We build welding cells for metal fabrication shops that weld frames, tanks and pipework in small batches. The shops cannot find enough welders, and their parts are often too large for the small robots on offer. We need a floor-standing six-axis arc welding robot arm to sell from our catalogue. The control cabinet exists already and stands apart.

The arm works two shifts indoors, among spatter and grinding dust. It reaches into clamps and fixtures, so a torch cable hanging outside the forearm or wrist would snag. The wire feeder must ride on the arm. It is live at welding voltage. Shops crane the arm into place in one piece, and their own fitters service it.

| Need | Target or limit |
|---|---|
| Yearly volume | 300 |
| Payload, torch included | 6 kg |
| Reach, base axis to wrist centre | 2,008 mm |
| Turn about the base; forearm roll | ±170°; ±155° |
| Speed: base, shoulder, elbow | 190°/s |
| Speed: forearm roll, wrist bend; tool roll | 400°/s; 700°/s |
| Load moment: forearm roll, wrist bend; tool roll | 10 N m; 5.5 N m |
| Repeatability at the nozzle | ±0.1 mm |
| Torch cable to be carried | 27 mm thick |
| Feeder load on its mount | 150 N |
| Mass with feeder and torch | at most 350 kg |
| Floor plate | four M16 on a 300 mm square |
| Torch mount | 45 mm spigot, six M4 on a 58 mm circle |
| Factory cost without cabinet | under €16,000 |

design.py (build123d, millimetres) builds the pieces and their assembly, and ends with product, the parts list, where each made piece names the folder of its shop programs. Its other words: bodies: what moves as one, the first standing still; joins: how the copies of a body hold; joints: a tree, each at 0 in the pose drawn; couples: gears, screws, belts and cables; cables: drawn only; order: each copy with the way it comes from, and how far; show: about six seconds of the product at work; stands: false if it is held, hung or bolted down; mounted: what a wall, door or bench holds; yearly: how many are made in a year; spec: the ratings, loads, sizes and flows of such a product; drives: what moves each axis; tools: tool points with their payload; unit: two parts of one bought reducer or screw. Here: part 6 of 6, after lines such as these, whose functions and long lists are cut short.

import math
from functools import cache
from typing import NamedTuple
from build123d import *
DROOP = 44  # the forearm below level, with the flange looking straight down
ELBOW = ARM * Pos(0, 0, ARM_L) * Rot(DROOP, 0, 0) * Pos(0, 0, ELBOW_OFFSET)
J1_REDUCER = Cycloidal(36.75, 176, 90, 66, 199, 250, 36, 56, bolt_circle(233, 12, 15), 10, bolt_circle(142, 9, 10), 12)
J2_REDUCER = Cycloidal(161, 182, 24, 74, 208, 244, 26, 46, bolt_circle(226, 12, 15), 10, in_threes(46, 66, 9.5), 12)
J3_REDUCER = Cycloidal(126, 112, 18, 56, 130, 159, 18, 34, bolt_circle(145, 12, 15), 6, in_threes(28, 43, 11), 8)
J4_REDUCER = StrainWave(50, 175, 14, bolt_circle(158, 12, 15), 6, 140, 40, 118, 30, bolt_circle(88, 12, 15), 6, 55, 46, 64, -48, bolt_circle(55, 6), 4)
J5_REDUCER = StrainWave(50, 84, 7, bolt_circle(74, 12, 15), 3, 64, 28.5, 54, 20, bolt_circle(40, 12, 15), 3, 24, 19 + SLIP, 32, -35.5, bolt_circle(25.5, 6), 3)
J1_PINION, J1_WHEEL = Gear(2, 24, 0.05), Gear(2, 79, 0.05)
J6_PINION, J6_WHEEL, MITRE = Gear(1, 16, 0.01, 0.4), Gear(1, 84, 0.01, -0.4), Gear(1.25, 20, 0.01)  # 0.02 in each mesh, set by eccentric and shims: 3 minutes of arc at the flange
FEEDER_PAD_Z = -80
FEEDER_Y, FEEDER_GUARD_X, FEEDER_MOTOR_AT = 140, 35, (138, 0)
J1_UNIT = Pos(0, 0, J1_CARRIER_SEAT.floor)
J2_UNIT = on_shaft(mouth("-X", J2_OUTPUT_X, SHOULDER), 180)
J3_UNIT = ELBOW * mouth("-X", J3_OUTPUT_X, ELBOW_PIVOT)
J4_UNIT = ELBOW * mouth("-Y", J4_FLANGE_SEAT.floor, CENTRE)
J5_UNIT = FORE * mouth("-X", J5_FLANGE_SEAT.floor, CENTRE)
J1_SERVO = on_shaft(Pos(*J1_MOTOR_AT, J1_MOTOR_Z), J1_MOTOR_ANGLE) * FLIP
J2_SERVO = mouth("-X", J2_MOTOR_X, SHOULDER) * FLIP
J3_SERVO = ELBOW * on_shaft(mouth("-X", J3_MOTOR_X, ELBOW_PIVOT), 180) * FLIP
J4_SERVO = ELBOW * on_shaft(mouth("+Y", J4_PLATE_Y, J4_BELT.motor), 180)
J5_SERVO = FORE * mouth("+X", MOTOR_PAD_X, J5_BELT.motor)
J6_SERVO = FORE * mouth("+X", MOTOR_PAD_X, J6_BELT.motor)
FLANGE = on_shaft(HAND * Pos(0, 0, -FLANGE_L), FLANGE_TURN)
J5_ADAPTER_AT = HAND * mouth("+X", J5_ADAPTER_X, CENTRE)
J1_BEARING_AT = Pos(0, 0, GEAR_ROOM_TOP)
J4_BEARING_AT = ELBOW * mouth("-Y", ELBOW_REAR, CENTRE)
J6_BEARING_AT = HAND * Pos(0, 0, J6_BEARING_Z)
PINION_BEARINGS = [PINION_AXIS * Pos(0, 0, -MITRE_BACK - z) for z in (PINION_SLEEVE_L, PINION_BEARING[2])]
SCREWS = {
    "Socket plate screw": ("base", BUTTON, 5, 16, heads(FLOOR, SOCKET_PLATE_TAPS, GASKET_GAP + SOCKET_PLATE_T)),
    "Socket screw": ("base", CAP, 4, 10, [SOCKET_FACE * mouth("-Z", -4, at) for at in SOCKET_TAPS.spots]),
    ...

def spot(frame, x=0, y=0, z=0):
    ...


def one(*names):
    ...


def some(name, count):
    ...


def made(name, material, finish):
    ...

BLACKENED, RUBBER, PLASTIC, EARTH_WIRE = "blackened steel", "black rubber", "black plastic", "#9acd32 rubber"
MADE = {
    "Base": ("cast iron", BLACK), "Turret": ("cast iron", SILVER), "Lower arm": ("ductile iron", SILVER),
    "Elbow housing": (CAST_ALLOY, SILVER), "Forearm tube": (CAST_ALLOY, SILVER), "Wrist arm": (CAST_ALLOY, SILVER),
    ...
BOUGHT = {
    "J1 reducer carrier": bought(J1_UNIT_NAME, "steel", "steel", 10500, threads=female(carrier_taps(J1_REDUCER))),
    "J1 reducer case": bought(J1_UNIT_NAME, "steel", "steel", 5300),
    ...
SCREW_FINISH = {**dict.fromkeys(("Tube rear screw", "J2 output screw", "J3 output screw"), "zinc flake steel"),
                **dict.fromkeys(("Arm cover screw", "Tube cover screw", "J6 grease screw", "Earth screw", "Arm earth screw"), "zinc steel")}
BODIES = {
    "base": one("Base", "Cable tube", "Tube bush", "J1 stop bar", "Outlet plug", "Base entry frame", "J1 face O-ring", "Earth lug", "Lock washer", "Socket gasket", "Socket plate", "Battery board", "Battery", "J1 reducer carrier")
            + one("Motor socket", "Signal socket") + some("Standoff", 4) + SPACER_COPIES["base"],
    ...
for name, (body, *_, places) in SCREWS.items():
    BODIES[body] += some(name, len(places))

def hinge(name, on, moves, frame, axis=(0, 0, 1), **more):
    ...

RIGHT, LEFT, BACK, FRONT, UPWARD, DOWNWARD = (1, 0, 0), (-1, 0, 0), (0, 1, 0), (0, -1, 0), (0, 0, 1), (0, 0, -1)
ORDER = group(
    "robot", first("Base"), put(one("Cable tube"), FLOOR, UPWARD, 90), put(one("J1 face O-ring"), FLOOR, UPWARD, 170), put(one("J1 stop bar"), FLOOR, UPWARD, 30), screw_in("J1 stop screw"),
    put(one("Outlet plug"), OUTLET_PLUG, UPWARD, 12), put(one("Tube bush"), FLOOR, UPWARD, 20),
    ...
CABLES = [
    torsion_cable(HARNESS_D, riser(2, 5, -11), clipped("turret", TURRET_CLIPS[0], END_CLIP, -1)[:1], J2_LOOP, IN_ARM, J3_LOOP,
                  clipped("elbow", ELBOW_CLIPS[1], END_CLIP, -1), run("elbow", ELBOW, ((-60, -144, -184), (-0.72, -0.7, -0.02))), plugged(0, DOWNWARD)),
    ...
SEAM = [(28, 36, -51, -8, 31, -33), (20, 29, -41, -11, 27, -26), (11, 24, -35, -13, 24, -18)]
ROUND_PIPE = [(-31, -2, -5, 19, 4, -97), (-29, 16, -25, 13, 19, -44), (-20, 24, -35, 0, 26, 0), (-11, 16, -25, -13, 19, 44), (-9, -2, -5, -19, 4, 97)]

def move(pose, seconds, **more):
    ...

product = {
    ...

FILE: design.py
    "pieces": {
        **{name: made(name, *kind) for name, kind in MADE.items()},
        **BOUGHT,
        **{name: {"bought": f"{standard} M{m}x{length}", "finish": SCREW_FINISH.get(name, BLACKENED)} for name, (_, standard, m, length, _) in SCREWS.items()},
    },
    "bodies": BODIES,
    # Gear cap, J5 adapter, bearing cap and the wrist, tube and belt covers are laid on liquid sealant, which is not listed
    "joins": [
        *([f"{a}-1", f"{b}-1", "press"] for a, b in (
            ("Cable tube", "Base"), ("J1 seal", "Turret"), ("J2 seal", "Turret"), ("J3 seal", "Elbow housing"), ("J6 seal", "Bearing cap"), ("J6 top seal", "Wrist housing"),
            ("J4 sleeve", "J4 adapter"), ("J4 V-ring", "J4 sleeve"), ("Tube bush", "Cable tube"),
            ("J1 bearing inner ring", "J1 centre gear"), ("J4 bearing inner ring", "J4 pulley"), ("Cross bearing inner ring", "Cross shaft"),  # their outer rings float
            ("Mitre bearing inner ring", "Cross shaft"), ("Mitre bearing outer ring", "J5 adapter"), ("Mitre pin", "Cross shaft"))),
        ["Mitre pin-2", "Pinion shaft-1", "press"],
        *([copy, "Pinion sleeve-1", "press"] for copy in some("Pinion bearing outer ring", 2)),
        *([tongue, foot, "weld"] for tongue, foot in zip(some("Tie tongue", 3), some("Tie foot", 3))),
        ["J5 pulley-1", "J5 pulley flange-1", "stake"],
        ["Hole plug-1", "Turret plate-1", "snap"],
        ["Torch insulator-1", "Torch mount-1", "clamp"],
    ],
    "joints": [
        hinge("J1", "base", "turret", J1_UNIT, range=[-170, 170]),
        hinge("J2", "turret", "lower arm", J2_UNIT, DOWNWARD, range=[-100, 157]),
        hinge("J3", "lower arm", "elbow", J3_UNIT, DOWNWARD, range=[-90 - DROOP, 80 - DROOP]),
        hinge("J4", "elbow", "forearm", J4_UNIT, range=[-155, 155]),
        hinge("J5", "forearm", "wrist", J5_UNIT, DOWNWARD, range=[-137 - (90 - DROOP), 134 - (90 - DROOP)]),
        hinge("J6", "wrist", "flange", J6_BEARING_AT, range=[-220, 220]),
        hinge("J1 input", "turret", "J1 input", J1_BEARING_AT),
        hinge("J1 rotor", "turret", "J1 rotor", J1_SERVO, DOWNWARD),
        hinge("J2 rotor", "turret", "J2 rotor", J2_SERVO),
        hinge("J3 rotor", "elbow", "J3 rotor", J3_SERVO),
        hinge("J4 input", "elbow", "J4 input", J4_BEARING_AT),
        hinge("J4 rotor", "elbow", "J4 rotor", J4_SERVO, DOWNWARD),
        hinge("J5 input", "forearm", "J5 input", J5_UNIT, DOWNWARD),
        hinge("J5 rotor", "forearm", "J5 rotor", J5_SERVO),
        hinge("pinion shaft", "wrist", "pinion shaft", PINION_BEARINGS[0]),
        hinge("cross shaft", "wrist", "cross shaft", J5_ADAPTER_AT),
        hinge("J6 rotor", "forearm", "J6 rotor", J6_SERVO),
    ],
    "couples": [
        {"follows": "J1 input", "drive": "J1", "ratio": J1_REDUCER.ratio, "between": one("J1 reducer input", "J1 reducer carrier"), "unit": True},
        {"follows": "J1 rotor", "drive": "J1 input", "ratio": -J1_WHEEL.teeth / J1_PINION.teeth, "between": one("J1 pinion", "J1 centre gear")},
        {"follows": "J2 rotor", "drive": "J2", "ratio": J2_REDUCER.ratio, "between": one("J2 input gear", "J2 reducer carrier"), "unit": True},
        {"follows": "J3 rotor", "drive": "J3", "ratio": -J3_REDUCER.ratio, "between": one("J3 input gear", "J3 reducer carrier"), "unit": True},
        {"follows": "J4 input", "drive": "J4", "ratio": -J4_REDUCER.ratio, "between": one("J4 wave generator", "J4 reducer output"), "unit": True},
        {"follows": "J4 rotor", "drive": "J4 input", "between": one("J4 motor pulley", "J4 pulley"), "belt": "J4 belt-1"},
        {"follows": "J5 input", "drive": "J5", "ratio": -J5_REDUCER.ratio, "between": one("J5 wave generator", "J5 reducer output"), "unit": True},
        {"follows": "J5 rotor", "drive": "J5 input", "between": one("J5 motor pulley", "J5 pulley"), "belt": "J5 belt-1"},
        {"follows": "pinion shaft", "drive": "J6", "ratio": -J6_WHEEL.teeth / J6_PINION.teeth, "between": one("Pinion shaft", "J6 ring gear")},
        {"follows": "cross shaft", "drive": "pinion shaft", "ratio": 1, "between": some("Mitre gear", 2)},
        # The cross shaft also turns with J5, so the J6 motor makes up for that; a couple has one drive only
        {"follows": "J6 rotor", "drive": "cross shaft", "between": one("J6 motor pulley", "J6 pulley"), "belt": "J6 belt-1"},
    ],
    # The drivers limit the torque to what the weakest stage bears: the reducer at J2 and J5, the mitre gears at J6.
    "drives": [
        {"joint": axis, "by": one(f"{axis} motor", f"{axis} rotor"), "rated": rated, "peak": peak, "speed": speed, "brake": True, **({"with": "J5"} if axis == "J6" else {})}
        for axis, rated, peak, speed in (("J1", 650, 1950, 190), ("J2", 980, 2690, 190), ("J3", 340, 1000, 190), ("J4", 66, 200, 400), ("J5", 16, 34, 400), ("J6", 6.5, 14, 700))
    ],
    "tools": [{"on": "Tool flange-1", "at": spot(FLANGE), "payload_kg": 6}],
    "cables": CABLES,
    "order": ORDER,
    "show": [
        move(SEAM[0], 1), *(move(pose, 0.7, steady=True) for pose in SEAM[1:]),
        move((-12, 0, -16, 10, 14, -60), 0.5),
        move(ROUND_PIPE[0], 0.5), *(move(pose, 0.45, steady=True) for pose in ROUND_PIPE[1:]),
        move((0,) * 6, 1),
    ],
    "stands": False,
    "mounted": ["Base-1"],
    "spec": {
        "grams": 280000 + 6000,  # the arm, and an estimate for feeder and torch
        "loads": [*({"joint": axis, "newton_metres": moment} for axis, moment in (("J4", 10), ("J5", 10), ("J6", 5.5))),
                  {"on": "Feeder bracket-1", "newtons": 150, "way": [0, 0, -1], "at": spot(ELBOW, -10, FEEDER_Y, FEEDER_PAD_Z)}],
    },
}
